**Background**

A contract packer wants to take the stacking of full cartons off its people. Packers close the cases and set them down by hand along both long sides of the work area. It needs a twin collaborative palletizing cell: two robots that work side by side, without fences, and stack the cases on pallets. We will build 25 cells a year.

**Goals**

- Handle cases of 406 x 305 x 229 mm, up to 10.4 kg (23 lb).
- Stack at least five cases a minute per robot.
- Serve three pallet places. Pallets are 1,016 x 1,219 mm and 150 mm high; loads rise to 2,000 mm above the floor.
- Let full pallets leave by hand pallet truck.
- Take cases at a hand height of 700 to 900 mm on both long sides, with at least four waiting on each.
- Notice people who approach from any side, and slow or stop.
- Hold robot and load still when power fails.

**Constraints**

- Floor space of 5.0 x 3.2 m, pallets included. No floor anchors; under 1,000 kg without pallets and cases.
- Two 110 V, 15 A single-phase outlets, 2,600 W in all; shop air at 6 bar.
- Dry, dusty packing hall; robots protected to IP54.
- ISO 10218-2 and ISO/TS 15066, with two-channel emergency stops.
- Tool face to ISO 9409-1-50-4-M6, so that grippers can be exchanged.
- Our fitters service the robots themselves. Any robot joint must be exchangeable on site with hand tools.
- We are a machine builder with machining, fabrication, finishing and assembly in house. Regular suppliers cover moulding, forging, casting, extrusion, stamping, additive work, rubber, electronics and standard drives.

---

**The far corner decides the robot**

Four pallets, two for each robot, would need more than 5.1 m, so the robots share the middle one. The columns stand 1,636 mm apart between pallets at 1,560 mm pitch. A conveyor runs along each long side, 978 mm from the columns.

The hardest case is on the far corner of an outer pallet. With the case turned, the tool axis is 1,152 mm from the column. A gantry would reach it, but its posts and beams would stand in the way of packers and trucks. I choose a six-axis arm with links of 612.7 and 571.6 mm, 1,184 mm together. A sealed bought arm would go back to its maker for repair, so I build the arm from joints that our fitters can exchange.

With the tool pointing down, the wrist works from 620 mm high for the bottom layer to about 2,240 mm for a 2,000 mm load. On a fixed post at the best height, the arm reaches 984 mm out in its own plane. The corner needs 1,138 mm, so the shoulder has to move.

I give it 900 mm of lift, from 956 to 1,856 mm above the floor. The corner then takes a span of 1,072 mm at the bottom layer and 1,083 mm at the eighth, whose top is at 1,982 mm. Each layer is filled from the far side, so that the upper arm passes over the finished layer below. With the lift fully up, the arm still reaches the conveyor, so the column need only move between layers.

**Nine hundred millimetres of lift in a short column**

One moving tube with 900 mm of stroke and 150 mm of overlap leaves the shoulder at about 1,280 mm when it is down. The bottom far corner is then about 30 mm out of reach. Two moving stages of 450 mm each solve this. The three tubes are 163, 146 and 129 mm across, extruded in 6063 with 5 mm walls and thick corners for M8 threads.

One motor rides on the middle stage and works both screw drives through one belt. A nut turns on a standing Tr16 x 4 screw and raises the carriage, while a second screw turns and raises the inner stage. I estimate 540 N on the upper screw and 670 N on the lower. At 35 % efficiency they need (540 + 670) x 4 / (2π x 0.35) = 2,200 N mm. The motor gives 4.5 N m at 600 rpm, which is 80 mm/s at the arm. The lead angle is only 5.2°, and the motor has a brake as well, so the column stays up without power.

At full height the guide pads are 150 mm apart. About 300 N m from the arm puts 2,000 N on a pad of 80 x 32 mm, under 1 N/mm². With grease and a friction of about 0.1, two such pads add 400 N to each screw. The motor then needs (1,210 + 800) x 4 / (2π x 0.35) = 3,660 N mm, still under its 4.5 N m. Play matters more: 0.05 mm there becomes 0.05 x 1,304 / 150 = 0.4 mm at the tool. Shims behind the printed PA12 pads therefore peel in 0.05 mm layers.

**Joints and their torque**

The gripper weighs about 2.1 kg, so the arm carries 12.5 kg.

- Shoulder: at full stretch, with the gripper pointing outward, the load alone asks 12.5 x 9.81 x 1.362 = 167 N m. The links add about 120 N m by my estimate. The joint gives 156 N m rated and 330 N m peak.
- Elbow: 12.5 x 9.81 x 0.750 = 92 N m, plus about 40 N m for the links, against 81 rated and 150 peak.
- Wrist: with the gripper pointing outward the lever is 178 mm, which gives 22 N m, plus about 3 N m for the links, against 28 rated.
- Base: it carries no weight about its axis. It uses the shoulder's joint, so the two share spares.

Shoulder and elbow thus work above their rating at full stretch. The reducers themselves are rated lower, at 137, 67 and 24 N m, so the wrist's 25 N m is over as well. This stays open: the mean torques of a stacking cycle must be worked out against these ratings, and a joint that exceeds them needs a larger reducer and motor. Motor heat and reducer life also need a test.

Every joint has the same layout: a frameless motor, a 100:1 hollow strain wave reducer with a crossed roller bearing, a brake, two encoder rings and a drive board. The brake's pin catches a star wheel that can slip at 490, 220 or 70 N m on the axis. That is above each joint's peak, and it spares the reducer in a sudden stop.

The 12 housings of a cell come in four shapes, 50 or 100 of each a year. That is too few for die casting, and milling from solid would cut away most of the block. I sand-cast them in A356 with 3.5 or 4 mm walls and mill the seats. The elbow bend is cast too. Shafts and flanges are turned, and the caps are printed in PA12 because their slanted, tapered shape needs no tool that way.

Radial screws hold each coupling, under a rubber band. A fitter unplugs the wires under the caps, rolls the bands away at both of its couplings, undoes the screws and lifts out a whole joint. The bands, foam cap seals and sliding rings are meant to keep dust and splashes out. The rings float with 0.15 mm of play, though, and need a sealing lip if the IP54 test finds dust behind them.

The upper arm is a 108 x 3 mm aluminium tube. At 330 N m its stress is 330,000 / 25,250 = 13 N/mm², so stiffness rather than strength sets its size.

**Gripping and feeding the cases**

A clamp would need gaps between stacked cases, so I lift them from above by vacuum. The foam pad has 32 cells of 26 mm. At 0.3 bar they hold 32 x 531 x 0.03 = 510 N, five times the weight of the case. Each cell draws through a 1.2 mm hole, which limits the leak where a cell lies open.

Packers set cases down near the middle of a conveyor. Each half has 14 rollers and its own 24 V motor, and can carry cases outward to an end stop beside a robot. The 76.2 mm pitch keeps at least five rollers under a case. Two cases on one half ask about 204 x 0.05 x 0.024 = 0.245 N m, besides belt losses, of the motor's 1.7 N m.

**Standing without anchors**

A solid 20 mm plate under each machine would weigh 418 kg, and two would use up most of the mass limit. I weld box tubes into a frame 1,630 x 1,635 mm instead. A machine of about 250 kg resists tipping with 250 x 9.81 x 0.817 = 2,000 N m, against roughly 300 N m from the arm at rest.

The outer pallets leave between the frame's long tubes. With 1,230 mm between these, a pallet would jam as soon as it stood more than 0.6° askew on the truck. I set them 1,330 mm apart. A pallet 6° askew takes 1,219 x cos 6° + 1,016 x sin 6° = 1,319 mm and still passes. Conveyor decks reach over the tubes and bolt to the same frames, so the conveyors stay close to the arms. Cabinets, channels and legs are laser-cut and bent sheet, with clinch nuts where the sheet is too thin to tap.

**Cables, assembly and service**

Cable and air hose climb two masts inside the column and hang in loops that follow the middle stage. Power and data then run through the hollow joints. The air hose runs outside in a conduit, and its loops allow less turning than the bare joints do.

Each machine's base goes down first, then its column, controls, cabinet and scanner. The conveyors' decks follow, each with its scanner, and then the conveyors, complete on their legs. The arms come after them, each built up from its foot outward, with the gripper last. Four doors on each cabinet open with four screws each.

**Check against the brief**

- Case of 10.4 kg: within peak torque when held still at full stretch, with about 287 of 330 N m at the shoulder and 132 of 150 N m at the elbow. The permitted acceleration there must be worked out from what is left; it and continuous duty are to be tested.
- Five cases a minute: to be tested with packers at both conveyors, since the scanners on the long sides slow the arms for them. The base turns at 120°/s, and the lift can stay still within a layer.
- Load height: met. Eight layers end at 1,982 mm, within reach at the far corner.
- Three pallet places: met for reach; the wrist passes close to the cabinet at the near edge of an outer pallet's bottom layer, which is to be tested. Removal by truck: to be tested for the outer two, which have 55.5 mm on each side between the base tubes; missed for the middle one, which conveyors and machines enclose. It can only serve as a buffer that both arms fill and empty. A trial with a loaded truck must show whether the outer two need more room. Will a middle buffer do for the buyer, or must one long side open there, conveyor and base tubes alike?
- Hand height and waiting cases: met, with rollers at 775 mm and room for five cases a side.
- People noticed from any side: to be tested. The two scanners on the outriggers watch the ends and the outer part of the back corners, along lines 2,143 mm from the cell's middle. Pallets hide the front from them, and the middle of the back falls in their blind sectors. One more scanner therefore stands low in the middle of each long side, on the conveyor's base tube, and looks along a line 978 + 237 + 75 = 1,290 mm from the middle. The four lines close round the cell with nothing standing on them, and no scanner has to look further than 2,143 mm to a corner. The fields beyond the lines must be worked out from the arms' stopping distance. The corners between the front conveyor and the outer pallets stay hidden. So does the floor beside each end of the back conveyor, some 0.6 m long and 0.35 m deep, which lies in the blind sector of the outrigger's scanner and behind the base tube for the other one. Nor do the scanners, which look about 0.1 m above the floor, see anyone on an empty pallet. The fields before the ends and all four corners therefore stop the arms until someone presses reset. The cabinets' reset buttons can be reached from these places, so this reset needs buttons of its own, outside those fields and in sight of these places.
- Holding without power: met for the column by its self-locking screws, whose 35 % efficiency is below the 50 % at which a screw could run back. Missed in the strict sense for the arm: its brakes hold only once a tooth of the star wheel meets the pin, up to 60 / 100 = 0.6° later, which is about 14 mm at full stretch from the shoulder alone. Spring-applied friction brakes, which grip at any angle, must replace pin and star wheel; the joints may grow longer and heavier, so shoulder and elbow must be checked against their peak torque again. The gripper's hold on a case is to be tested; its ejector's air valve opens without current, so that it sucks for as long as the shop air lasts.
- Floor space: met, at 4.39 x 2.76 m over scanner guards and guide rods. That leaves 3.2 - 2.76 = 0.44 m if the truck trial asks for so much room that the conveyors must move out too, but the arms allow only about 2 x 0.17 = 0.34 m: with the lift fully up, the span to a case on the conveyor then grows from 1,038 to 1,181 mm, of 1,184.
- Mass: about 900 kg by estimate; to be weighed. Anchors: none needed at rest; emergency stops to be tested.
- Power: the supplies' ratings add up to 1,464 W a machine, 2,928 W for both. That is too much at once, so the controls must keep each arm still while its column moves; this lock isn't in the model yet. With the columns at rest, 2 x (1,464 - 480) = 1,968 W remain, besides the supplies' losses, so I expect less than 2,600 W; to be tested. Air: met, regulated to 5.5 bar.
- IP54, contact forces and the safety standards: to be tested. The stops have two channels.
- Tool face: met, with four M6 threads on a 50 mm circle, a 31.5 mm recess and a 6 mm pin. Joint exchange: met for whole joints, with hexagon keys and at most 20 coupling screws; the bonded parts inside are bench work.
- Twenty-five cells a year: met by processes that need no large tools except extrusion dies and casting patterns.

**Arms that sag without power**

The friction brakes and the reset buttons outside the fields are not yet in the model that follows. Both hold up its release, because packers work beside the arms. So do three tests: the gripper's hold on a case without power, the scanners' fields, and the way out for a loaded truck. The joints' mean torques and the lock between arm and column must be settled first as well. The buyer's answer on the middle pallet is needed first too, because it may open one long side.

design.py (build123d, millimetres) builds the pieces and their assembly, and ends with product, the parts list, where each made piece names the folder of its shop programs. Its other words: bodies: what moves as one, the first standing still; joins: how the copies of a body hold; joints: a tree, each at 0 in the pose drawn; stops: copies that meet at the end of a range; couples: gears, screws, belts and cables; cables: drawn only; order: each copy with the way it comes from, and how far; show: about six seconds of the product at work; beside: lies by the product; yearly: how many are made in a year; spec: the ratings, loads, sizes and flows of such a product; drives: what moves each axis; tools: tool points with their payload. Part 1 of 5:

FILE: design.py
"""Twin collaborative palletizing cell: two six-axis arms on telescopic columns, with two roller conveyors."""
import functools
import math
from types import SimpleNamespace as Sizes

from build123d import *


# ---------------------------------------------------------------- sizes: the cell
MACHINE_X = 818  # each column from the middle of the cell
CONVEYOR_Y = 978  # each conveyor from the columns
# The right machine, then the left one: how it is turned, the lift, the arm's heading, the upper arm's rise,
# the elbow's opening, the gripper's heading, and how far out its cords lie on the floor. The tool points straight down.
POSES = [
    Sizes(name="right", x=MACHINE_X, turn=0, lift=520, heading=285, rise=35, elbow=94, gripper=180, cords=330),
    Sizes(name="left", x=-MACHINE_X, turn=180, lift=696, heading=211, rise=31, elbow=112, gripper=180, cords=950),
]
PITCH = {3: 0.5, 4: 0.7, 5: 0.8, 6: 1, 8: 1.25, 10: 1.5, 12: 1.75}
CLEAR = {3: 3.4, 4: 4.5, 5: 5.5, 6: 6.6, 8: 9, 10: 11}  # clearance holes
CAP_HEAD = {3: 5.5, 4: 7, 5: 8.5, 6: 10, 8: 13, 10: 16}  # ISO 4762
HEX_KEY = {3: 2.5, 4: 3, 5: 4, 6: 5, 8: 6, 10: 8}
BUTTON_HEAD = {4: (7.6, 2.2), 5: (9.5, 2.75), 6: (10.5, 3.3), 8: (14, 4.4)}  # ISO 7380
SMALL_KEY = {3: 2, 4: 2.5, 5: 3, 6: 4, 8: 5}
HEX_HEAD = {6: (10, 4), 8: (13, 5.3), 10: (16, 6.4)}  # ISO 4017
FLANGE_NUT = {6: (10, 6, 14.2), 8: (13, 8, 17.9)}  # DIN 6923: across flats, height, flange
CLINCH = {4: (5.4, 0.9, 7.9, 2), 6: (8.7, 0.9, 11, 4), 8: (10.5, 1.4, 12.7, 5.5)}  # self-clinching nuts: hole, shank, body, height
WASHERS = {5: (5.3, 10, 1), 8: (8.4, 24, 2)}  # ISO 7089 M5 and ISO 7093 M8
SUNK_HEAD = 2.24  # ISO 10642: head diameter over thread diameter
SUNK_BELOW = 0.3  # a countersunk head lies this far under the face
TAP_LEAD = 1.6  # a blind thread goes so many pitches past its screw
DRILL_POINT = 0.3  # its length over its diameter
EDGE = 0.5  # lead-in chamfers; cut edges that are tumbled or brushed are drawn square

# ---------------------------------------------------------------- sizes: the arm
SHOULDER_HEIGHT = 180.7
SHOULDER_OFFSET = 176
UPPER_ARM = 612.7
ELBOW_OFFSET = 137
FOREARM = 571.6
WRIST_OFFSET = 135
WRIST_LENGTH = 119.9
TOOL_LENGTH = 116.6

BAND_DEPTH = 1.5  # recess for the rubber band over a coupling's screws
BAND_STRETCH = 1.2  # the band's free radius is so much less than that of its recess
RING_WIDTH = 2  # sliding ring between a housing and the next port
PORT_LEDGE = 3  # the floor on which an output flange stops
SEAT_RELIEF = 0.3  # a tube end bears on its shoulder, and its plug ends this far short of that floor
BOSS_R = 4.5  # bosses for the cap screws
BOSS_IN = 6.5
BOSS_LENGTH = 9
CAP_WALL = 2.5
CAP_GRIP = 5
CAP_TAPER = 0.07  # of the radius
CAP_POCKET_D = CAP_HEAD[3] + 0.7
CAP_SKIN = 1.2  # the least wall between a screw's pocket and the cap's flank
CAP_SEAL = (1.5, 3.5)  # the foam seal's two edges from the outside
CAP_RIM = Sizes(width=4.5, height=2.5)  # thickened inward round the seal's groove
WAVE, DISC_SPRING = 1.4, 1.1  # the bearing's wave washer and the brake's disc spring as fitted
DECK_OVER_BEARING = 3.5
STAR_Z = 4  # brake star wheel above the deck
STAR_T = 1.9
STAR_TEETH = 6
ENCODER_T = 4
ENCODER_GAP, READER_NOSE = 0.2, 12.8  # the reader is set on a shim so far from both rings; its face from its screws
BRAKE_CLIP = Sizes(groove=22.9, groove_w=1.3, t=1.2, lug=4.4, width=3.2, hole=2, lug_width=4.4, gap=4.5)  # DIN 471 24 x 1.2
TUBE_SEAT_FLOOR = 3  # in the rotor shaft's hub, behind the cable tube's bearing
TUBE_JOURNAL_PLAY, TUBE_RELIEF, TUBE_LEAD = 0.03, 0.5, 0.3  # for retaining compound; beside the bearing's inner ring; at the tube's end
BOARD_Z = 20  # drive board above the deck
BOARD_T = 1.6
BOARD_HOLE_R = 6
FOOT_SPAN = 19  # screws of the solenoid and of the encoder reader
FOOT_T, FOOT_OUT = 1.5, 9
SOLENOID_ANGLE, READER_ANGLE, LEAD_ANGLE = 180, 60, 270
AXIS_PLUG_ANGLE, PORT_PLUG_ANGLE = 150, 30  # the two bus sockets on a board
AXIS_PLUG_R, PORT_PLUG_IN, PLUG_Z = 17, 11, 4  # their mouths: from the axis, from the edge, above the board
PLUG_PEG_D, PLUG_PEG_IN, ENCODER_PLUG_Y = 3, 4.6, 12
GEAR_SCREWS, ROTOR_SCREWS, INPUT_THREAD = 12, 6, 4.5  # as the reducers are sold
TUBE_BUSH = Sizes(wall=0.4, length=5, flange=0.8)  # lines both mouths of a hollow axis
AIR_GAP = 0.6
ROTOR_LIP = 2  # the magnets stand out past the stack

# What sits behind the motor comes in two sizes
BIG_END = Sizes(name="Big", bearing="6805", journal=25, bearing_d=37, bearing_w=7, inner_d=28.8, tail=24, bore=19, spring_d=34,
                tube_d=15.875, tube_wall=1.2, star_r=22, clip_t=BRAKE_CLIP.t, post_r=33, board_r=43, motor_plug_r=30.5,
                tube_bearing=Sizes(name="6802", bore=15, inner_d=17.9, d=24, width=5))
WRIST_END = Sizes(name="Wrist", bearing="6803", journal=17, bearing_d=26, bearing_w=5, inner_d=19.9, tail=16, bore=13, spring_d=24,
                  tube_d=12.7, tube_wall=1.2, star_r=17, clip_t=0, post_r=28, board_r=33, motor_plug_r=22.5,
                  tube_bearing=Sizes(name="6701", bore=12, inner_d=13.9, d=18, width=4))
for end in (BIG_END, WRIST_END):
    end.encoder_r = round(end.star_r + FOOT_OUT - READER_NOSE - ENCODER_GAP, 1)


def joint_sizes(**given):
    """A joint's sizes, with its levels along the axis. z = 0 is the side port's axis and the cap is at +z;
    the cap's seat crosses the axis at rim, and rises toward the side port by slant degrees."""
    j = Sizes(**given)
    gear, motor = j.gear, j.motor
    j.port_r = j.r - 0.5
    j.band_r = j.port_r - BAND_DEPTH
    j.mouth = RING_WIDTH - j.out  # the housing's output end
    j.skirt_r = gear.flange_d / 2 + 0.25
    j.seat = 1 + gear.screw + gear.flange_t - j.out  # the reducer's flange lies here
    j.sunk = gear.output_z - j.seat - j.out  # the reducer's output stands this far into the next port
    j.plug = j.sunk + j.web
    j.input = j.seat + gear.input_z
    j.stack = j.input + 5
    j.hub = j.input + j.rotor_screw - INPUT_THREAD + 0.5
    j.tube_seat = j.hub - TUBE_SEAT_FLOOR - j.end.tube_bearing.width
    j.roof = j.hub + gear.input_screw + 1
    j.deck = j.roof + j.end.bearing_w + DECK_OVER_BEARING
    j.encoder = j.deck + STAR_Z + STAR_T + DISC_SPRING
    j.tube_top = j.encoder + 2 * ENCODER_T + 1
    j.lead_r = motor.gap_d / 2 + 4
    return j


# Motor torque x 100 x 0.65, or x 0.56 in the small joint, gives the rated torque; the peak is the reducer's. The brake's spring: thickness, free height, newtons.
# With it the star wheel slips at 490, 220 and 70 N m on the axis: over all that the arm can ask, and under what breaks the reducer.
LARGE = joint_sizes(
    name="Large", r=76, wall=4, out=86, port=90, rim=66, slant=11, top=98, cap_round=7, cap_screws=5, plug_r=70, web=6,
    radial=4, radials=10, radial_z=5.5, band=11.2, rotor_screw=35, end=BIG_END, rated=156, peak=330, speed=120, spring=(0.9, 1.7, 830),
    gear=Sizes(size=32, torque=137, flange_d=147, flange_t=11, circle=132, screw=5, screw_length=20, body_d=115, depth=32.5,
               output_z=25, output_d=97, output_circle=72, output_length=12, input_z=39.5, input_d=54, input_circle=45, input_screw=4,
               shaft_d=44, bore=36, grams=(3060, 900, 400)),
    motor=Sizes(d=85, stack=23, winding=5.5, gap_d=63, bore=51, rim=2.2, torque=2.4, grams=(464, 191)))
MEDIUM = joint_sizes(
    name="Medium", r=60, wall=4, out=65, port=72, rim=50, slant=14, top=76, cap_round=6, cap_screws=3, plug_r=54, web=5,
    radial=4, radials=8, radial_z=5.5, band=11.2, rotor_screw=30, end=BIG_END, rated=81, peak=150, speed=180, spring=(0.6, 1.6, 370),
    gear=Sizes(size=25, torque=67, flange_d=115, flange_t=9, circle=102, screw=4, screw_length=16, body_d=90, depth=27.5,
               output_z=21, output_d=76, output_circle=57, output_length=10, input_z=33.5, input_d=42, input_circle=35.5, input_screw=3,
               shaft_d=35, bore=29, grams=(1428, 420, 200)),
    motor=Sizes(d=70, stack=18, winding=5, gap_d=51, bore=40, rim=2, torque=1.25, grams=(273, 112)))
SMALL = joint_sizes(
    name="Small", r=45, wall=3.5, out=62, port=58, rim=34, slant=17, top=58, cap_round=4.5, cap_screws=3, plug_r=39.5, web=4,
    radial=3, radials=6, radial_z=4.5, band=9.2, rotor_screw=25, end=WRIST_END, rated=28, peak=54, speed=180, spring=(0.4, 1.3, 180),
    gear=Sizes(size=17, torque=24, flange_d=84, flange_t=7, circle=74, screw=3, screw_length=12, body_d=64, depth=28.5,
               output_z=20, output_d=54, output_circle=40, output_length=8, input_z=35.5, input_d=32, input_circle=25.5, input_screw=3,
               shaft_d=24, bore=19, grams=(680, 200, 120)),
    motor=Sizes(d=60, stack=10, winding=4.5, gap_d=43, bore=33, rim=1.8, torque=0.5, grams=(140, 54)))
LONG_PORT = WRIST_OFFSET - SMALL.out  # wrist 2 has a longer side port
RADIAL_LENGTH = {3: 8, 4: 10}

ARM_FOOT_R = 95
ARM_FOOT_H = SHOULDER_HEIGHT - LARGE.out
ARM_FOOT_SEAT = 17  # under the bolt heads
ARM_BOLT_CIRCLE = 170
ARM_BOLT_POCKET = 17
ARM_DOWEL, ARM_DOWEL_DEPTH = 8, 9
ARM_DOWEL_SLOT = 10  # the second dowel stands in a radial slot

UPPER_TUBE = Sizes(d=107.95, wall=3, flares=(26, 4))  # the flares: from each port to the tube
FORE_TUBE = Sizes(d=88.9, wall=2.5, flares=(18, 4))
UPPER_TUBE.length = UPPER_ARM - LARGE.port - MEDIUM.port - sum(UPPER_TUBE.flares)
BEND_LEG = ELBOW_OFFSET - MEDIUM.out  # both ports of the elbow bend from its corner
FORE_TUBE.length = FOREARM - BEND_LEG - SMALL.port - sum(FORE_TUBE.flares)
BEND_R = BEND_LEG - MEDIUM.plug
BOND_LENGTH = 25  # a tube end reaches this far into its tube

TOOL_HOUSING_H = 34
TOOL_FLOOR = 5
SENSOR_T, SENSOR_THREAD = 10, 5.7
SENSOR_CIRCLES = (62, 44)  # to the housing and to the flange
TOOL_FLANGE_T = TOOL_LENGTH - SMALL.out - TOOL_HOUSING_H - SENSOR_T
TOOL_FACE_D, TOOL_CIRCLE, TOOL_RECESS_D, TOOL_DOWEL = 63, 50, 31.5, 6  # ISO 9409-1-50-4-M6
TOOL_SOCKET_Z = 21

ARM_CABLE_D, HOSE_D, WIRE_D, WIRE_PITCH = 8, 8, 2.2, 2.4
CONDUIT_D = 26
CONDUIT_RISE = 38  # the conduit's middle above a tube
STRAP_W, STRAP_T = 13, 0.8
HOLDER_W, HOLDER_FOOT = 20, 3
STRAP_FROM_END = 20
HOLDER_TURNS = (90, 60)  # round the upper arm and round the forearm
CUFF = (-13, 22)  # from the middle of its holder
ELBOW_CORNER, ELBOW_LEG = 38, 26
AIR_BORE = 5
SLEEVE_D, SLEEVE_L = 12, 15  # rubber sleeves where the hose passes a wall
BARB = 0.5  # of a part that snaps in

# ---------------------------------------------------------------- sizes: the gripper (z = 0 on the tool flange, x along it)
GRIPPER_L, GRIPPER_W, GRIPPER_R = 325, 165, 40
GRIPPER_X = 58  # its middle from the post
POST_D, POST_H, POST_FLANGE_T, POST_SCREW_SPAN = 36, 97, 8, (10.5, 5.5)
LID_T, LID_INSET, PLATE_T = 4.76, 3, 12.7
GASKET_T, GASKET_GAP = 1.5, 1  # the foam gasket is squeezed down to washers round the plate's screws
LID_Z = -POST_H - LID_T
PLATE_Z = LID_Z - GASKET_GAP - PLATE_T
FOAM_T, FOAM_INSET, FOAM_SQUEEZE = 12.7, 1, 3.5
CELL_D, RESTRICTOR_D = 26, 1.2  # the suction cells hold 510 N at 0.3 bar of vacuum, four times a 10.4 kg case in motion
CELL_COLUMNS, CELL_ROWS, CELL_PITCH_X, CELL_PITCH_Y = 8, 4, 36, 40
PLATE_SCREW_X = 144
CHANNEL_W, CHANNEL_DEPTH = 12, 6  # vacuum channels
SHELL_WALL = 2.5
SHELL_ROWS = [(-101, 42, 8), (-98, 55, 17), (-91, 67, 26), (-80, 75, 31), (-61, 79, 33), (-36, 79, 34), (-10, 79, 34), (15, 79, 36), (38, 79, 46),
              (60, 79, 60), (86, 79, 68), (114, 79, 69), (144, 79, 67), (175, 79, 59), (196, 75, 46), (207, 67, 34), (214, 55, 19), (217, 42, 8)]  # x, half width, height
SHELL_FULLNESS = 3.5
SHELL_SCREW_X, SHELL_SCREW_Y, SHELL_GRIP = 130, 49, 7.5
DISC_X, DISC_D, DISC_Z = 102, 58, 65.5  # the round cover on the hump, above the lid
VENT_D, VENT_PITCH = 3, 10
VENTS = [(DISC_X, 6, (42, 50, 58, 66)), (2, 4, (36, 45, 54, 63))]  # middle, holes in a row, rows
INLET_X, INLET_Y, INLET_H, INLET_THREAD, INLET_OUTLET_Z = -42, (9, 33), 52, 4.5, 14
EJECTOR = Sizes(x=105, length=80, width=30, height=34, screws=96, ear=5.5, port=10, seal=(12, 1.5), groove=(2, 1.15))

# ---------------------------------------------------------------- sizes: base and cabinet (origin on the floor under the column)
BASE_H, DECK_T, TUBE_WALL = 127, 6.35, 4.76
DECK_Z = BASE_H + DECK_T
FORK_TUBE = Sizes(width=152.4, length=1630)
LONG_TUBE = Sizes(width=50.8, length=1330)  # the fork tubes stand so far apart, for a pallet that leaves askew
FORK_Y = (LONG_TUBE.length + FORK_TUBE.width) / 2
DECK_W, DECK_L, DECK_OPENING = 400, 1390, (250, 270)
AIR_SLOTS, AIR_HOLES = (8, 100, 10), (10, 22)  # the fan's air leaves by slots in the deck and holes into the fork tubes: count, size
RIVET_NUT = Sizes(hole=11, head=14, length=15.4, thread=8)  # M8, as set
SEAT_T, SEAT_L = 12.7, 260
DECK_BOLT_X, DECK_BOLT_Y = (300, 760), 749  # conveyor decks to the fork tubes, from the middle of the cell
OUTRIGGER = Sizes(length=580, height=102, flange=50, t=3.42, x=670, z=66, holes=(30, 100))  # x: its root
TIP = Sizes(tongue=50, height=80, length=115, guard=63)  # the web runs on past the flanges and is bent square, for the scanner's guard
GUARD = Sizes(width=130, height=150, depth=127, t=3.42, z=10, bolts=70)  # its web stands in the scanner's blind sector
SCANNER_D, SCANNER_H, SCANNER_SCREWS = 100, 116, 60

CABINET_L, CABINET_W, CABINET_FLAT = 1220, 300, 418
ROOF_Z, EAVES_Z = 755, 620
ROOF_SLOPE = math.degrees(math.atan2(ROOF_Z - EAVES_Z, (CABINET_L - CABINET_FLAT) / 2))
HOOD_T, SIDE_T, SIDE_FLANGE = 1.9, 2.66, 28
SIDE_BOLT_X, SIDE_BOLT_Y = CABINET_W / 2 + 15, (-560, -190, 190, 560)
ROOF_OPENING = 153
DOOR_L, DOOR_H, DOOR_T, DOOR_Y, DOOR_Z = 572, 455, 1.9, 290, 382
DOOR_SCREW_IN, DOOR_OVERLAP = 22, 42
GRIP_L, GRIP_H, GRIP_Z = 125, 30, 160
BUTTON_HOLE, BUTTON_THREAD, GLAND_HOLE = 22.5, 22, 16.3
STOP_FROM_END, RESET_FROM_END, RESET_X, LAMP_Z = 115, 50, 85, 575
FAN_CUTOUT, FAN_COVER, FAN_Z = 177, 215, 480
GLANDS = {"air": (-105, 180), "link": (-35, 180), "scanner": (105, 180), "conveyor": (-105, 230), "signals": (-105, 275), "side scanner": (-105, 320)}
CONTROLLER = Sizes(length=460, width=255, height=450, y=-335, ears=150)
PANEL = Sizes(length=370, height=440, flange=40, t=4.76, x=-60, y=335, bolts=(27, 140))
REGULATOR = Sizes(y=120, z=300, width=50, ports=40, screws=64)  # on the panel's back
EARTH_Z, DOOR_EARTH_Z, DECK_EARTH = 300, -120, (30, 560)  # earth studs
STUD_FLANGE, STUD_L, LUG_T, LUG_L, LUG_D, LUG_RISE = 1, 12, 0.8, 21.5, 4, 2.1
# Bought units on the mounting panel, and the last two on the conveyor: width, height, depth, place along the panel and up it, grams
DEVICES = {
    "Column drive": (55, 150, 97, -140, 330, 600, "closed-loop stepper drive 48 V 10 A with brake output and safe torque off"),
    "Column supply": (60, 150, 125, -60, 330, 1300, "power supply 110 V to 48 V 10 A"),
    "Control supply": (40, 125, 113, 15, 330, 600, "power supply 110 V to 24 V 5 A"),
    "Breaker": (36, 85, 70, -140, 130, 240, "circuit breaker, two poles, 15 A"),
    "Safety relay": (45, 100, 115, -60, 130, 350, "safety relay 24 V, two channels"),
    "Terminal block": (110, 50, 45, 70, 130, 200, "terminal block with earth bar, 20 poles"),
    "Conveyor supply": (60, 125, 110, 0, 0, 1000, "power supply 110 V to 24 V 10 A"),
    "Motor card": (110, 60, 22, 0, 0, 130, "speed control card for a 24 V conveyor motor, 4 A"),
}
EAR, EAR_T = 12, 2

# ---------------------------------------------------------------- sizes: the column
STROKE = 900  # half of it in each stage
STAGE_WALL, GROOVE = 5, (3, 1)
COLUMN_FOOT = Sizes(width=203.2, length=240, t=19.05, bolts=(70, 102))
CARRIAGE_Z, CARRIAGE_T = 67, 16
OUTER = Sizes(size=163, cut=6, inner_cut=17, port=(73, 73), low=SEAT_T + COLUMN_FOOT.t, high=717)
MIDDLE = Sizes(size=146, cut=12, inner_cut=27, port=(60.5, 60.5), low=CARRIAGE_Z + CARRIAGE_T, high=722)
INNER = Sizes(size=129, cut=22, inner_cut=19, port=(54, 36), low=87, high=760)
RIB = (46.5, 28)  # in the inner stage, for the top plate's screws
TOP_PLATE_T, TOP_PLATE_SINK = 15, 8.5
ARM_PLUG_THREAD, ARM_PLUG_ENDS, HOSE_HOLE_Y = 20, (-28, 14), 28
# The greased pads stand 150 apart at full stroke; the shims behind them are peeled until the stages run without shake
PAD_W, PAD_H, PAD_T, SHIM_T, PAD_PEGS, PAD_PEG_D, PAD_FROM_END = 80, 32, 2.4, 1, 66, 6, 17
PRINT_PLAY = 0.3  # of a printed peg in its hole
WIPER_T = 4
LIFT_MOTOR = Sizes(size=86, length=151, pilot=73, holes=69.6, hole_d=6.5, flange=9, shaft=14, shaft_length=37, y=-14.8)  # NEMA 34
BELT_TAKE_UP = 0.75  # the motor slides so far each way to tighten the belt
SCREW_X, SCREW_Y, SCREW_D, SCREW_LEAD = 24, 44, 16, 4
PULLEY_R, PULLEY_TEETH, PULLEY_W, PULLEY_Z, BELT_W, BELT_T = 18.5, 24, 20, -22, 15, 1.7  # HTD 5M
NUT_BLOCK = Sizes(z=108, x=(-6, 40), height=36, flange=5, nut_d=22, screw_x=2, screw_z=(9, 27))
SCREW_BEARING, NUT_BEARING = (12, 28, 12), (25, 37, 10)  # bore, outside, width
JOURNAL_FIT = 0.012  # k5 in those bearings
CIRCLIP = Sizes(groove=11.5, t=1, lug=3.3, width=1.8, hole=1.7, lug_width=3.4, gap=3.3)  # DIN 471 12 x 1
SNAP_WIRE, SNAP_GAP = 2, 4  # DIN 7993 A25
BOND_PLAY = 0.03  # for the retaining compound round those bearings and the riding nut
COLLAR_D, COLLAR_T = 28, 12
COLUMN_CABLE_X, COLUMN_CABLE_Y, COLUMN_CABLE_Z, COLUMN_CABLE_HOLE = 51.5, -8, 52, 16
BUSH = Sizes(wall=0.8, flange=1.5, barb=0.4)  # in those holes
MAST = Sizes(d=7.938, y=8, top=715, clip=16, sunk=12)  # holds the cables' loops
END_SENSOR = Sizes(y=50, thread=7, before_stop=3)  # its tip is 2 mm from the carriage

# ---------------------------------------------------------------- sizes: a conveyor (origin on the floor under its middle, the cell at +y)
ROLLERS, ROLLER_PITCH, ROLLER_D, ROLLER_TOP, AXLE_AF = 28, 76.2, 48.3, 775, 11.1
ROLLER_Z = ROLLER_TOP - ROLLER_D / 2
CONVEYOR_L = ROLLERS * ROLLER_PITCH
BETWEEN_RAILS, RAIL_FLANGE, RAIL_H, RAIL_T = 381, 38, 165, 2.66
FRAME_Y = BETWEEN_RAILS / 2 + RAIL_FLANGE
RAIL_TOP = ROLLER_TOP - 6
RAIL_LOW = RAIL_TOP - RAIL_H
FLANGE_HOLE_Y = FRAME_Y - 18
GROOVE_R, GROOVES, ROUND_BELT_D = 19, (30, 62), 4.8  # the grooves' root, and how far they are from the inner channel
ZONE = ROLLERS // 2
ROLLER_MOTOR = Sizes(x=CONVEYOR_L / 4, z=660, d=120, length=50, gap=80, posts=(40, -25))
CARD_X, CARD_Z = 330, 680
CABLE_SLOTS, CABLE_SLOT_Z = (150, 450, 760), 665
CARD_HOLES, EYE_HOLES, CHANNEL_CABLE_HOLE = (245, 410), (-925, 45, 925), 12
TIE = 25.4
TIES = [(side * (CONVEYOR_L - TIE) / 2, z) for side in (-1, 1) for z in (635, 700)] + [(0, 635)]
END_STOP = Sizes(low=RAIL_LOW - 4, high=RAIL_TOP + 25, t=4.76, bolts=150)
LEG_X, LEG_T, LEG_W, LEG_FLANGE = 905, 3.42, 90, 36
PIVOT = Sizes(half=103, low=512, shoulder=565, bolts=75, holes=(530, 570))
UPPER_LEG = Sizes(low=330, high=588, holes=(350, 375, 400, 425))
LOWER_LEG = Sizes(high=440, holes=(225, 250, 325, 375), bolts=(185, 350, 400))
LEG_FOOT = Sizes(length=160, width=52, t=4.76, bolts=62, y=25)
SPACER, SPACER_WALL, SPACER_Z = 31.75, 2.4, 288
BRACKET = Sizes(x=510, half=70, low=548, bolts=45, hole=(40, 570))
BRACE_W = 38
BRACE_RUN, BRACE_RISE = LEG_X - BRACKET.x + BRACKET.hole[0], BRACKET.hole[1] - LOWER_LEG.bolts[0]
CONVEYOR_DECK = Sizes(length=1996, outer=-237, inner=243, slots=22)
GUIDE = Sizes(length=2178, t=12.7, height=25.4, z=830, rod_d=12.7, rod=200, thread=15, head_d=28,
              posts=((686, 188, 305), (835, 192, 220)))  # outer and inner: x, the rail's face, the clamp's middle
EYE_X, MOUNT_SPAN, MOUNT_T = (-1008, 0, 1008), 48, 5
BOX = Sizes(x=-155, length=418, height=216, depth=150, front=-232, door=12, screws=(-305, 20), entries=range(-330, -120, 28), entry_z=550, wall=1.5, boss=10)

# ---------------------------------------------------------------- sizes: what it works on
PALLET = Sizes(width=1016, length=1219, height=150, x=(-1560, 0, 1560))
CASE = (406, 305, 229)

# ---------------------------------------------------------------- shared shapes
UP = (Align.CENTER, Align.CENTER, Align.MIN)
DOWN = (Align.CENTER, Align.CENTER, Align.MAX)
FLIP = Rot(180, 0, 0)


def polar(r, angle):
    return r * math.cos(math.radians(angle)), r * math.sin(math.radians(angle))


def circle_of(d, count, start=0):
    """Points evenly spaced on a circle."""
    return [polar(d / 2, start + k * 360 / count) for k in range(count)]


def corners(a, b):
    return [(sx * a, sy * b) for sx in (-1, 1) for sy in (-1, 1)]


def at_level(points, z):
    return [Pos(x, y, z) for x, y in points]


def chamfered(outline):
    """An outline of (a, b) or (a, b, chamfer) corners, as plain points."""
    points = []
    for before, here, after in zip(outline[-1:] + outline[:-1], outline, outline[1:] + outline[:1]):
        if len(here) == 2:
            points.append(here)
            continue
        for other in (before, after):
            share = here[2] / math.dist(here[:2], other[:2])
            points.append((here[0] + (other[0] - here[0]) * share, here[1] + (other[1] - here[1]) * share))
    return points


def figure(outline, plane=Plane.XZ):
    """A closed outline as a sketch: on the default plane, the (r, z) half section of a turned shape."""
    points = chamfered(outline)
    if sum(a[0] * b[1] - a[1] * b[0] for a, b in zip(points, points[1:] + points[:1])) < 0:
        points.reverse()
    with BuildSketch(plane) as sketch:
        Polygon(*points, align=None)
    return sketch.sketch


def ring(inner_r, outer_r, low, high):
    return [(inner_r, low), (outer_r, low), (outer_r, high), (inner_r, high)]


def turned(outline):
    with BuildPart() as piece:
        revolve(figure(outline), Axis.Z)
    return piece.part


def holes(places, d, depth):
    """Holes that go down each place's z."""
    with Locations(*places):
        Cylinder(d / 2, depth, align=DOWN, mode=Mode.SUBTRACT)


def pointed_holes(places, d, depth):
    """Blind holes that end in the drill's point."""
    tool = turned([(0, 0), (d / 2, 0), (d / 2, -depth), (0, -depth - DRILL_POINT * d)])
    with Locations(*places):
        add(tool, mode=Mode.SUBTRACT)


def tapped(places, d, depth):
    """Blind threads, drilled three pitches deeper."""
    holes(places, d, depth)
    holes(places, d - PITCH[d], depth + 3 * PITCH[d])


def countersunk(places, d, depth):
    """Clearance holes for ISO 10642 screws."""
    rim, hole = SUNK_HEAD * d / 2 + SUNK_BELOW, CLEAR[d] / 2
    tool = turned([(0, 0.2), (rim + 0.2, 0.2), (hole, hole - rim), (hole, -depth), (0, -depth)])
    with Locations(*places):
        add(tool, rotation=(0, 0, 40), mode=Mode.SUBTRACT)


def female(places, d, depth, pitch=None):
    """The product's entries for threads that go down each place's z."""
    return [{"male": False, "d": d, "pitch": pitch or PITCH[d], "from": point(p), "to": point(p, 0, 0, -depth)} for p in places]


def male(d, start, end, pitch=None):
    return [{"male": True, "d": d, "pitch": pitch or PITCH[d], "from": [0, 0, start], "to": [0, 0, end]}]


def point(place, x=0, y=0, z=0):
    return [round(v, 3) for v in (place * Pos(x, y, z)).position]


def way(place, x=0, y=0, z=1):
    return [round(v, 6) for v in ((place * Pos(x, y, z)).position - place.position).normalized()]


# ---------------------------------------------------------------- standard fasteners
def key_socket(top, across, depth):
    with BuildSketch(Plane.XY.offset(top - depth)) as socket:
        RegularPolygon(across / 2, 6, major_radius=False)
    return socket.sketch


def make_cap_screw(d, length):
    with BuildPart() as screw:
        Cylinder(CAP_HEAD[d] / 2, d, align=UP)
        Cylinder(d / 2, length, align=DOWN)
        extrude(key_socket(d, HEX_KEY[d], d / 2), d / 2, mode=Mode.SUBTRACT)
    return screw.part


def make_countersunk_screw(d, length):
    head = SUNK_HEAD * d / 2
    with BuildPart() as screw:
        revolve(figure([(0, 0), (head, 0), (d / 2, d / 2 - head), (d / 2, -length), (0, -length)]), Axis.Z)
        extrude(key_socket(0, SMALL_KEY[d], 0.4 * d), 0.4 * d, mode=Mode.SUBTRACT)
    return screw.part


def make_button_screw(d, length):
    across, high = BUTTON_HEAD[d]
    with BuildPart() as screw:
        revolve(figure([(0, high), (0.42 * d, high), (0.42 * across, 0.5 * high), (across / 2, 0.15 * high), (across / 2, 0), (d / 2, 0),
                        (d / 2, -length), (0, -length)]), Axis.Z)
        extrude(key_socket(high, SMALL_KEY[d], 0.7 * high), high, mode=Mode.SUBTRACT)
    return screw.part


def make_hexagon_bolt(d, length):
    across, high = HEX_HEAD[d]
    with BuildPart() as bolt:
        extrude(key_socket(0, across, 0), high)
        Cylinder(d / 2, length, align=DOWN)
    return bolt.part


def make_set_screw(d, length):
    with BuildPart() as screw:
        revolve(figure([(0, 0), (d / 2, 0), (d / 2, -length, d / 10), (0, -length)]), Axis.Z)
        extrude(key_socket(0, d / 2, 2.3), 2.3, mode=Mode.SUBTRACT)
    return screw.part


def make_flange_nut(d):
    across, high, flange = FLANGE_NUT[d]
    with BuildPart() as nut:
        extrude(key_socket(0, across, 0), high)
        Cylinder(flange / 2, d / 6, align=UP)
        holes([Pos(0, 0, high)], d, high)
    return nut.part


def make_clinch_nut(d):
    hole, shank, body, high = CLINCH[d]
    return turned([(d / 2, -shank), (hole / 2, -shank), (hole / 2, 0), (body / 2, 0), (body / 2, high), (d / 2, high)])


def make_washer(d):
    bore, outside, t = WASHERS[d]
    return turned(ring(bore / 2, outside / 2, 0, t))


def make_dowel(d, length):
    return turned([(0, 0), (d / 2, 0, EDGE), (d / 2, length, EDGE), (0, length)])


# ---------------------------------------------------------------- the arm: couplings
# A port takes the plug of an output flange or a tube end, which radial screws hold. Its frame lies on its face, z outward.
def side_port(length):
    return Pos(length, 0, 0) * Rot(0, 90, 0)


def radial_places(j, r):
    return [Rot(0, 0, (k + 0.5) * 360 / j.radials) * Pos(r, 0, -j.radial_z) * Rot(0, 90, 0) for k in range(j.radials)]


def cut_port(j, port):
    """Bore, lead-in, band recess and screw holes of a port."""
    bore = [(0, 0), (j.plug_r + EDGE, 0), (j.plug_r, -EDGE), (j.plug_r, -j.plug), (0, -j.plug)]
    for outline in (bore, ring(j.band_r, j.r + 1, -j.band, 0)):
        revolve(port * figure(outline), port.z_axis, mode=Mode.SUBTRACT)
    countersunk([port * p for p in radial_places(j, j.band_r)], j.radial, j.band_r - j.plug_r + 1)


def plug_thread_depth(j):
    return RADIAL_LENGTH[j.radial] + SUNK_BELOW - (j.band_r - j.plug_r) + TAP_LEAD * PITCH[j.radial]


def band(j):
    """Drawn with its free bore, and with the outside that it has when it is stretched on"""
    return turned(ring(j.band_r - BAND_STRETCH, j.r, 0.1 - j.band, -0.1))


# ---------------------------------------------------------------- the arm: joint housings and caps
def rim_plane(j):
    return Plane(Pos(0, 0, j.rim) * Rot(0, -j.slant, 0))


def cap_screw_places(j, above=0):
    return [Pos(x, y, j.rim + x * math.tan(math.radians(j.slant)) + above) for x, y in circle_of(2 * (j.r - BOSS_IN), j.cap_screws)]


def seat_places(j):
    return [p * FLIP for p in at_level(circle_of(j.gear.circle, GEAR_SCREWS, 180 / GEAR_SCREWS), j.seat)]


def seat_thread_depth(j):
    return j.gear.screw_length - j.gear.flange_t + 1.3


def foot_frame(j, angle):
    """Where the solenoid or the encoder reader stands on the deck; its x points outward."""
    return Pos(0, 0, j.deck) * Rot(0, 0, angle) * Pos(j.end.star_r + FOOT_OUT, 0, 0)


def foot_screw_places(j, angle, above=0):
    return [foot_frame(j, angle) * Pos(0, side * FOOT_SPAN / 2, above) for side in (-1, 1)]


def post_places(j, above=0):
    return at_level(circle_of(2 * j.end.post_r, 3), j.deck + above)


def deck_places(j):
    return post_places(j) + foot_screw_places(j, SOLENOID_ANGLE) + foot_screw_places(j, READER_ANGLE)


def bell_outline(j):
    """The inner bell that carries reducer, stator and rear bearing."""
    ring_top, step = j.seat + seat_thread_depth(j) + 4.7, j.seat + j.gear.depth + 1 + j.wall
    gear_r, motor_r = j.gear.body_d / 2 + j.wall, j.motor.d / 2 + j.wall
    return [(0, j.mouth), (j.r - 1, j.mouth), (j.r - 1, ring_top + j.wall + 1), (j.r - j.wall - 2, ring_top), (gear_r + 2, ring_top), (gear_r, ring_top + 2),
            (gear_r, step, 1), (motor_r, step + 2, 1), (motor_r, j.deck), (0, j.deck)]


def bore_steps(j):
    """Radius and floor of each step of the housing's bore, from the output end inward."""
    return [(j.skirt_r, j.seat), (j.gear.body_d / 2 + 0.02, j.seat + j.gear.depth + 1), (j.motor.d / 2 + 0.03, j.stack + j.motor.stack),
            (j.motor.d / 2 - 0.8, j.roof), (j.end.bearing_d / 2 + 0.015, j.roof + j.end.bearing_w + WAVE), (j.end.bearing_d / 2 - 2, j.deck)]


def bore_outline(j):
    outline, low = [(0, j.mouth)], j.mouth
    for r, floor in bore_steps(j):
        outline += [(r, low), (r, floor)]
        low = floor
    return outline + [(0, low)]


def housing_room(j, port):
    """The room round the bell, under the cap and behind the port."""
    ledge = port - j.plug - j.wall
    with BuildPart() as room:
        with Locations((0, 0, j.seat)):
            Cylinder(j.r - j.wall, j.top - j.seat, align=UP)
        with Locations(side_port(0)):
            Cylinder(j.plug_r - PORT_LEDGE, port, align=UP)
            Cylinder(j.port_r - j.wall - 0.5, ledge, align=UP)
        revolve(figure(bell_outline(j)), Axis.Z, mode=Mode.SUBTRACT)
        with Locations(*cap_screw_places(j, -BOSS_LENGTH)):
            Cylinder(BOSS_R, j.top, align=UP, mode=Mode.SUBTRACT)
    return room.part


def housing(j, port):
    with BuildPart() as casting:
        with Locations((0, 0, j.mouth)):
            Cylinder(j.r, j.top - j.mouth, align=UP)
        with Locations(side_port(0)):
            Cylinder(j.port_r, port, align=UP)
        add(housing_room(j, port), mode=Mode.SUBTRACT)
        split(bisect_by=rim_plane(j), keep=Keep.BOTTOM)
        revolve(figure(bore_outline(j)), Axis.Z, mode=Mode.SUBTRACT)
        cut_port(j, side_port(port))
        tapped(seat_places(j), j.gear.screw, seat_thread_depth(j))
        tapped(cap_screw_places(j, 1), 3, 7.5)
        holes(deck_places(j), 3, j.deck - j.roof)
        holes([Pos(*polar(j.lead_r, LEAD_ANGLE), j.deck)], 6, j.deck - j.roof)  # motor leads
    return casting.part


def cap_body(j, inset):
    slant = math.radians(j.slant)
    with BuildPart() as body:
        with BuildSketch(rim_plane(j).offset(-0.2 * inset)):
            Ellipse((j.r - inset) / math.cos(slant), j.r - inset)
        with BuildSketch(Plane.XY.offset(j.top - inset)):
            with Locations((CAP_TAPER * j.r / 2, 0)):
                Circle((1 - CAP_TAPER) * j.r - inset)
        loft()
        fillet(body.faces().sort_by(Axis.Z)[-1].edges(), j.cap_round - inset)
    return body.part


def cap_notch_places(j):
    """Where the leaning flank would leave a screw's pocket too thin a wall, the pocket is open outward, along each place's x."""
    places = []
    for k, screw in enumerate(cap_screw_places(j)):
        angle = k * 360 / j.cap_screws
        lean = CAP_TAPER * j.r * (1 - math.cos(math.radians(angle)) / 2)
        share = (BOSS_IN - CAP_POCKET_D / 2 - CAP_SKIN) / lean
        if share < 1:
            places.append(screw * Pos(0, 0, share * (j.top - screw.position.Z)) * Rot(0, 0, angle))
    return places


def rim_strip(j, plane, outer, inner):
    """A strip round the slanted rim, between two distances from its outside."""
    with BuildSketch(plane) as outline:
        for inset, mode in ((outer, Mode.ADD), (inner, Mode.SUBTRACT)):
            Ellipse((j.r - inset) / math.cos(math.radians(j.slant)), j.r - inset, mode=mode)
    return outline.sketch


def cap_seal(j):
    """Self-adhesive closed-cell foam in the cap's groove, squeezed until the rim sits on the housing"""
    with BuildPart() as seal:
        extrude(rim_strip(j, Plane.XY.offset(GASKET_GAP - GASKET_T), *CAP_SEAL), GASKET_T)
    return seal.part


def cap(j):
    with BuildPart() as room:
        add(cap_body(j, CAP_WALL))
        extrude(rim_strip(j, rim_plane(j), 0, CAP_RIM.width), CAP_RIM.height, both=True, mode=Mode.SUBTRACT)
        with Locations(*cap_screw_places(j, -5)):
            Cylinder(BOSS_R + 0.3, j.top, align=UP, mode=Mode.SUBTRACT)
    with BuildPart() as shell:
        add(cap_body(j, 0))
        add(room.part, mode=Mode.SUBTRACT)
        extrude(rim_strip(j, rim_plane(j), *CAP_SEAL), GASKET_GAP, mode=Mode.SUBTRACT)
        holes(cap_screw_places(j, CAP_GRIP), CLEAR[3], 2 * CAP_GRIP)
        holes(cap_screw_places(j, CAP_GRIP + j.top), CAP_POCKET_D, j.top)
        with Locations(*cap_notch_places(j)):
            Box(BOSS_IN, CAP_POCKET_D, j.top, align=(Align.MIN, Align.CENTER, Align.MIN), mode=Mode.SUBTRACT)
    return shell.part


def sliding_ring_outline(j):
    """It floats between a housing and the next port, with room to grow when the joint is warm."""
    inner = j.gear.circle / 2 + CAP_HEAD[j.gear.screw] / 2 + 0.5
    return [(inner, 0.15), (j.r, 0.15), (j.r, RING_WIDTH), (j.skirt_r - 0.2, RING_WIDTH), (j.skirt_r - 0.2, RING_WIDTH + 2, 0.3), (inner, RING_WIDTH + 2)]


# ---------------------------------------------------------------- the arm: inside a joint
def reducer_case(j):
    g = j.gear
    nose = 1.5 - j.out
    with BuildPart() as case:
        revolve(figure([(g.shaft_d / 2 + 0.4, j.seat + g.depth), (g.body_d / 2, j.seat + g.depth, 0.8), (g.body_d / 2, j.seat), (g.flange_d / 2, j.seat),
                        (g.flange_d / 2, j.seat - g.flange_t), (g.body_d / 2, j.seat - g.flange_t), (g.body_d / 2, nose - 3), (g.output_d / 2 + 0.1, nose - 3),
                        (g.output_d / 2 + 0.1, j.seat - 2), (g.shaft_d / 2 + 0.4, j.seat - 2)]), Axis.Z)
        holes([p * Pos(0, 0, g.flange_t) for p in seat_places(j)], CLEAR[g.screw], g.flange_t)
    return case.part


def output_places(j, z):
    """The screws between a reducer's output and the output flange, in the frame of the next port."""
    return [p * FLIP for p in at_level(circle_of(j.gear.output_circle, GEAR_SCREWS), z)]


def reducer_output(j):
    g = j.gear
    with BuildPart() as disc:
        revolve(figure([(g.shaft_d / 2 + 0.4, -j.sunk), (g.output_d / 2, -j.sunk, EDGE), (g.output_d / 2, j.seat + j.out - 2.1), (g.shaft_d / 2 + 0.4, j.seat + j.out - 2.1)]), Axis.Z)
        holes(output_places(j, -j.sunk), g.screw, 1.5 * g.screw)
    return disc.part


def rotor_screw_places(j, z):
    return at_level(circle_of(j.gear.input_circle, ROTOR_SCREWS), z)


def reducer_input(j):
    g = j.gear
    low, collar = j.seat - g.output_z + 1, j.seat + g.depth + 0.2
    with BuildPart() as shaft:
        revolve(figure([(g.bore / 2, low), (g.shaft_d / 2, low), (g.shaft_d / 2, collar), (g.input_d / 2, collar), (g.input_d / 2, j.input, EDGE), (g.bore / 2, j.input)]), Axis.Z)
        holes(rotor_screw_places(j, j.input), g.input_screw, INPUT_THREAD)
    return shaft.part


def stator(j):
    m = j.motor
    inner, outer, top = m.gap_d / 2 + 1.3, m.d / 2 - m.rim, j.stack + m.stack
    with BuildPart() as wound:
        revolve(figure([(m.gap_d / 2, j.stack), (inner, j.stack), (inner, j.stack - m.winding, 1.2), (outer, j.stack - m.winding, 1.2), (outer, j.stack), (m.d / 2, j.stack),
                        (m.d / 2, top), (outer, top), (outer, top + m.winding, 1.2), (inner, top + m.winding, 1.2), (inner, top), (m.gap_d / 2, top)]), Axis.Z)
    return wound.part


def rotor(j):
    m = j.motor
    return turned(ring(m.bore / 2, m.gap_d / 2 - AIR_GAP, j.stack - ROTOR_LIP, j.stack + m.stack + ROTOR_LIP))


def rotor_shaft_outline(j):
    e, pilot = j.end, j.gear.input_d / 2 + 0.02
    collar, hub, journal, tail = pilot + 2.5, j.motor.bore / 2 - 0.02, e.journal / 2 + 0.005, e.tail / 2 - 0.02
    low, shoulder, star, top = j.input - 2.5, j.stack - ROTOR_LIP, j.deck + STAR_Z - 0.3, j.encoder + ENCODER_T
    seat, floor = e.tube_bearing.d / 2 - 0.005, j.tube_seat + e.tube_bearing.width
    tube_bearing_seat = [(e.bore / 2, floor + TUBE_RELIEF), (seat - 1, floor + TUBE_RELIEF), (seat - 1, floor), (seat, floor), (seat, j.tube_seat),
                         (seat + 0.25, j.tube_seat - EDGE), (seat + 0.25, j.input)]
    return [(pilot, low, 0.3), (collar, low, 0.3), (collar, shoulder), (hub, shoulder), (hub, j.hub, 0.3), (journal + 1, j.hub), (journal + 1, j.roof),
            (journal, j.roof), (journal, star, 0.2), (tail, star), (tail, top, 0.3), (e.bore / 2, top), *tube_bearing_seat, (pilot, j.input)]


def clip_groove(j):
    """Radius, lower and upper wall of the groove for the brake's circlip."""
    top = j.encoder + BRAKE_CLIP.t
    return BRAKE_CLIP.groove / 2, top - BRAKE_CLIP.groove_w, top


def rotor_shaft(j):
    with BuildPart() as shaft:
        revolve(figure(rotor_shaft_outline(j)), Axis.Z)
        if j.end.clip_t:
            r, low, high = clip_groove(j)
            revolve(figure(ring(r, j.end.tail / 2, low, high)), Axis.Z, mode=Mode.SUBTRACT)
        holes(rotor_screw_places(j, j.hub), CLEAR[j.gear.input_screw], j.hub - j.input)
    return shaft.part


def cable_tube_ends(j):
    return 0.8 - j.plug, j.tube_top + j.out


def output_flange_outline(j):
    g, plug, tube = j.gear, j.plug_r - 0.03, j.end.tube_d / 2 + 0.03
    floor, mouth = cable_tube_ends(j)[0], tube - j.end.tube_wall
    return [(g.body_d / 2 + 0.8, 0), (plug, 0), (plug, -j.plug, EDGE), (mouth, -j.plug, 0.3), (mouth, floor), (tube, floor), (tube, -j.sunk, 0.3),
            (g.output_d / 2 + 0.02, -j.sunk),
            (g.output_d / 2 + 0.02, -2, EDGE), (g.body_d / 2 + 0.8, -2)]


def output_flange(j):
    with BuildPart() as flange:
        revolve(figure(output_flange_outline(j)), Axis.Z)
        holes(output_places(j, -j.plug), CLEAR[j.gear.screw], j.web)
        tapped(radial_places(j, j.plug_r), j.radial, plug_thread_depth(j))
    return flange.part


def tube_journal(j):
    """The ground end of a cable tube, for its bearing and the output's encoder ring."""
    r, top = (j.end.tube_bearing.bore - TUBE_JOURNAL_PLAY) / 2, cable_tube_ends(j)[1]
    shoulder = j.tube_seat + j.out - TUBE_RELIEF
    return [(j.end.tube_d / 2, shoulder - EDGE), (r, shoulder), (r, top - TUBE_LEAD), (r - TUBE_LEAD / 3, top)]


def cable_tube_outline(j):
    (low, high), outer = cable_tube_ends(j), j.end.tube_d / 2
    return [(outer - j.end.tube_wall, low), (outer, low), *tube_journal(j), (outer - j.end.tube_wall, high)]


def tube_bearing_inner_ring(e):
    b = e.tube_bearing
    return turned(ring(b.bore / 2, b.inner_d / 2, 0, b.width))


def tube_bearing_outer_ring(e):
    b = e.tube_bearing
    return turned([(b.inner_d / 2 + 0.05, 0), (b.d / 2, 0, 0.3), (b.d / 2, b.width, 0.3), (b.inner_d / 2 + 0.05, b.width)])


def bearing_inner_ring(e):
    return turned(ring(e.journal / 2, e.inner_d / 2, 0, e.bearing_w))


def bearing_outer_ring(e):
    return turned(ring(e.inner_d / 2 + 0.05, e.bearing_d / 2, 0, e.bearing_w))


def bearing_spring(e):
    return turned(ring(e.bearing_d / 2 - 2.3, e.bearing_d / 2 - 0.2, 0, WAVE))


def brake_sleeve_outline(e):
    """The disc spring presses the star wheel on this sleeve, and the sleeve holds the bearing against the shaft's shoulder."""
    return ring(e.journal / 2 + 0.04, e.inner_d / 2, 0, DECK_OVER_BEARING + STAR_Z)


def brake_spring(j):
    inner, outer, t, land = j.end.tail / 2 + 0.15, j.end.spring_d / 2, j.spring[0], 0.6
    return turned([(inner, DISC_SPRING), (inner, DISC_SPRING - t), (outer - land, 0), (outer, 0), (outer, t), (inner + land, DISC_SPRING)])


def tube_bush(e):
    r, b = e.tube_d / 2 - e.tube_wall - 0.05, TUBE_BUSH
    return turned([(r - b.wall, b.flange, 0.3), (e.tube_d / 2 - 0.2, b.flange), (e.tube_d / 2 - 0.2, 0), (r, 0), (r, -b.length), (r - b.wall, -b.length)])


def star_wheel(e):
    with BuildPart() as star:
        with BuildSketch():
            Circle(e.star_r - 4)
            with PolarLocations(e.star_r - 3, STAR_TEETH):
                Rectangle(6, 4)
            Circle(e.tail / 2 + 0.1, mode=Mode.SUBTRACT)
        extrude(amount=STAR_T)
    return star.part


def motor_encoder_ring(e):
    return turned(ring(e.tail / 2, e.encoder_r, e.clip_t, ENCODER_T))


def output_encoder_ring(e):
    return turned(ring(e.tube_bearing.bore / 2, e.encoder_r, 0, ENCODER_T))


def add_foot():
    Box(8, FOOT_SPAN + 6, FOOT_T, align=UP)
    holes([Pos(0, side * FOOT_SPAN / 2, FOOT_T) for side in (-1, 1)], CLEAR[3], FOOT_T)


def make_encoder_reader():
    with BuildPart() as reader:
        add_foot()
        extrude(figure([(4, 0), (4, 16), (-READER_NOSE, 16), (-READER_NOSE, 7), (-4, 7), (-4, 0)]), 5, both=True)
    return reader.part

def make_brake_solenoid():
    with BuildPart() as solenoid:
        add_foot()
        Box(13, 12, 11, align=UP)
        with Locations(Pos(-6.5, 0, STAR_Z + 1) * Rot(0, -90, 0)):  # the pin, drawn back as under power; without power it springs 3 mm in between the star's teeth
            Cylinder(1.5, 1.7, align=UP)
    return solenoid.part


def make_board_standoff():
    with BuildPart() as standoff:
        extrude(key_socket(0, 5.5, 0), BOARD_Z)
        Cylinder(1.5, 6, align=DOWN)
        holes([Pos(0, 0, BOARD_Z)], 3, 7)
    return standoff.part


def drive_board(e):
    with BuildPart() as board:
        Cylinder(e.board_r, BOARD_T, align=UP)
        holes([Pos(0, 0, BOARD_T)], 2 * BOARD_HOLE_R, BOARD_T)
        holes(at_level(circle_of(2 * e.post_r, 3), BOARD_T), 3.2, BOARD_T)
        pegs = [polar(AXIS_PLUG_R + PLUG_PEG_IN, AXIS_PLUG_ANGLE), polar(e.board_r - PORT_PLUG_IN - PLUG_PEG_IN, PORT_PLUG_ANGLE)]
        holes(at_level(pegs, BOARD_T), PLUG_PEG_D, BOARD_T)
    return board.part


# ---------------------------------------------------------------- the arm: foot, tubes, elbow bend and tool end
HOSE_EXIT = Rot(0, 0, 90) * Pos(ARM_FOOT_R - 10, 0, 45) * Rot(0, 90, 0)


def arm_bolt_places(z):
    return at_level(circle_of(ARM_BOLT_CIRCLE, 4, 45), z)


def arm_dowel_places(z):
    return at_level(circle_of(ARM_BOLT_CIRCLE, 2), z)


def arm_dowel_slot():
    with BuildSketch() as slot:
        with Locations(arm_dowel_places(0)[1]):
            SlotOverall(ARM_DOWEL_SLOT, ARM_DOWEL + 0.03)
    return slot.sketch


def arm_foot_outline():
    j, top = LARGE, ARM_FOOT_H
    ledge = top - j.plug
    return [(j.plug_r + 1, 0, EDGE), (ARM_FOOT_R, 0, 1), (ARM_FOOT_R, 10, 1), (ARM_FOOT_R - 4, 12), (j.port_r, top - j.band), (j.band_r, top - j.band), (j.band_r, top),
            (j.plug_r, top, EDGE), (j.plug_r, ledge), (j.plug_r - PORT_LEDGE, ledge), (j.plug_r - PORT_LEDGE, ledge - 5), (j.plug_r + 1, ledge - 9)]


def make_arm_foot():
    j = LARGE
    with BuildPart() as foot:
        revolve(figure(arm_foot_outline()), Axis.Z)
        holes(arm_bolt_places(ARM_FOOT_H), ARM_BOLT_POCKET, ARM_FOOT_H - ARM_FOOT_SEAT)
        holes(arm_bolt_places(ARM_FOOT_SEAT), CLEAR[8], ARM_FOOT_SEAT)
        pointed_holes([arm_dowel_places(0)[0] * FLIP], ARM_DOWEL + 0.03, ARM_DOWEL_DEPTH)
        extrude(arm_dowel_slot(), ARM_DOWEL_DEPTH, mode=Mode.SUBTRACT)
        holes([HOSE_EXIT], SLEEVE_D, 25)
        countersunk([Pos(0, 0, ARM_FOOT_H) * p for p in radial_places(j, j.band_r)], j.radial, j.band_r - j.plug_r + 1)
    return foot.part


def tube_end_outline(j, tube, flare):
    plug, bond, inner = j.plug_r - 0.03, tube.d / 2 - tube.wall - 0.08, j.plug_r - plug_thread_depth(j) - 3 * PITCH[j.radial] - 2.5
    neck = min(inner, bond - 3)
    low = [(inner, -1), (neck, flare - 5)] if neck < inner else [(inner, 2), (bond - 3, flare + 5)]
    tip = SEAT_RELIEF - j.plug
    return [(inner, tip, EDGE), (plug, tip, EDGE), (plug, 0), (j.port_r, 0), (j.port_r, 3), (tube.d / 2 + 0.4, flare), (bond, flare),
            (bond, flare + BOND_LENGTH, EDGE), (bond - 3, flare + BOND_LENGTH), *low[::-1]]


TUBE_ENDS = {"Shoulder tube end": (LARGE, UPPER_TUBE, UPPER_TUBE.flares[0]), "Elbow tube end": (MEDIUM, UPPER_TUBE, UPPER_TUBE.flares[1]),
             "Forearm tube end": (MEDIUM, FORE_TUBE, FORE_TUBE.flares[0]), "Wrist tube end": (SMALL, FORE_TUBE, FORE_TUBE.flares[1])}


def tube_end(j, tube, flare):
    with BuildPart() as end:
        revolve(figure(tube_end_outline(j, tube, flare)), Axis.Z)
        tapped(radial_places(j, j.plug_r), j.radial, plug_thread_depth(j))
    return end.part


def arm_tube(tube):
    return turned(ring(tube.d / 2 - tube.wall, tube.d / 2, 0, tube.length))


BEND_PORTS = (Pos(0, 0, BEND_LEG), side_port(BEND_LEG))


def bend_body(r, leg=BEND_LEG):
    """A round bar of that radius along the elbow bend."""
    with BuildPart() as bar:
        with BuildSketch(Plane.XY.offset(BEND_R)):
            Circle(r)
        revolve(axis=Axis((BEND_R, 0, BEND_R), (0, -1, 0)), revolution_arc=90)
        with Locations(Pos(0, 0, BEND_R), side_port(BEND_R)):
            Cylinder(r, leg - BEND_R, align=UP)
    return bar.part


def bend_room(leg=BEND_LEG):
    j = MEDIUM
    with BuildPart() as room:
        add(bend_body(j.plug_r - PORT_LEDGE, leg))
        with BuildSketch(Plane.XY.offset(BEND_R)) as wide:
            Circle(j.port_r - j.wall)
        hinge = Axis((BEND_R, 0, BEND_R), (0, -1, 0))
        revolve(wide.sketch.rotate(hinge, 5), hinge, 80)
    return room.part


def make_elbow_bend():
    with BuildPart() as bend:
        add(bend_body(MEDIUM.port_r))
        add(bend_room(), mode=Mode.SUBTRACT)
        for port in BEND_PORTS:
            cut_port(MEDIUM, port)
    return bend.part


TOOL_SOCKET = Pos(0, -SMALL.port_r, -TOOL_SOCKET_Z) * Rot(90, 0, 0)


def sensor_places(which, z):
    return at_level(circle_of(SENSOR_CIRCLES[which], 4, 22.5 + 45 * which), z)


def tool_housing_outline():
    j, low = SMALL, -TOOL_HOUSING_H
    room = j.plug_r - PORT_LEDGE
    return [(8, low), (j.port_r, low, EDGE), (j.port_r, -j.band), (j.band_r, -j.band), (j.band_r, 0), (j.plug_r, 0, EDGE), (j.plug_r, -j.plug), (room, -j.plug),
            (room, low + TOOL_FLOOR), (8, low + TOOL_FLOOR)]


def make_tool_housing():
    j = SMALL
    with BuildPart() as cup:
        revolve(figure(tool_housing_outline()), Axis.Z)
        holes(sensor_places(0, TOOL_FLOOR - TOOL_HOUSING_H), CLEAR[4], TOOL_FLOOR)
        countersunk(radial_places(j, j.band_r), j.radial, j.band_r - j.plug_r + 1)
        holes([TOOL_SOCKET], 8, 10)
    return cup.part


def make_force_sensor():
    with BuildPart() as sensor:
        revolve(figure([(0, 0), (SMALL.port_r, 0, EDGE), (SMALL.port_r, SENSOR_T, EDGE), (7.95, SENSOR_T), (7.95, SENSOR_T + 4), (0, SENSOR_T + 4)]), Axis.Z)
        holes(sensor_places(0, SENSOR_T), 4, 8)
        holes(sensor_places(1, SENSOR_T), CLEAR[4], SENSOR_T)
        holes(sensor_places(1, SENSOR_T), CAP_HEAD[4] + 1, 4.5)
    return sensor.part


def tool_bolt_places(z):
    return [p * FLIP for p in at_level(circle_of(TOOL_CIRCLE, 4, 45), z)]


def tool_flange_outline():
    return [(0, 6), (TOOL_RECESS_D / 2, 6), (TOOL_RECESS_D / 2, 0, EDGE), (TOOL_FACE_D / 2, 0, EDGE), (TOOL_FACE_D / 2, 4), (SMALL.port_r, 4, 1.5),
            (SMALL.port_r, TOOL_FLANGE_T, EDGE), (0, TOOL_FLANGE_T)]


def make_tool_flange():
    with BuildPart() as flange:
        revolve(figure(tool_flange_outline()), Axis.Z)
        holes(tool_bolt_places(0), 6, TOOL_FLANGE_T)
        holes([Pos(TOOL_CIRCLE / 2, 0, 0) * FLIP], TOOL_DOWEL, TOOL_FLANGE_T)
        tapped(sensor_places(1, TOOL_FLANGE_T), 4, SENSOR_THREAD)
    return flange.part


def make_tool_socket():
    return turned([(0, -7), (4, -7), (4, 0), (5.5, 0), (5.5, 4), (4.5, 4), (4.5, 18, 1), (0, 18)])


def make_conduit_holder():
    """Stands on a tube, which runs along y; the strap passes through the slot over its foot."""
    with BuildPart() as holder:
        with BuildSketch(Plane.XZ):
            with Locations((0, CONDUIT_RISE)):
                Circle(CONDUIT_D / 2 + 4)
            Rectangle(16, CONDUIT_RISE, align=(Align.CENTER, Align.MIN))
            with Locations((0, CONDUIT_RISE)):
                Circle(CONDUIT_D / 2 + 0.3, mode=Mode.SUBTRACT)
        extrude(amount=HOLDER_W / 2, both=True)
        with Locations((0, 0, HOLDER_FOOT)):
            Box(20, STRAP_W + 0.6, STRAP_T + 1, align=UP, mode=Mode.SUBTRACT)
    return holder.part


def make_conduit_cuff():
    (low, high), r, half = CUFF, CONDUIT_D / 2 + 0.15, HOLDER_W / 2
    return turned([(r - 1.2, low), (r - 0.3, low), (r + 0.15 + BARB, -half - 0.1), (r, -half - 0.1), (r, half), (r + 2, half), (r + 2, high - 6), (HOSE_D / 2 + 3, high),
                   (HOSE_D / 2, high), (HOSE_D / 2, 5), (r - 1.2, 5)])
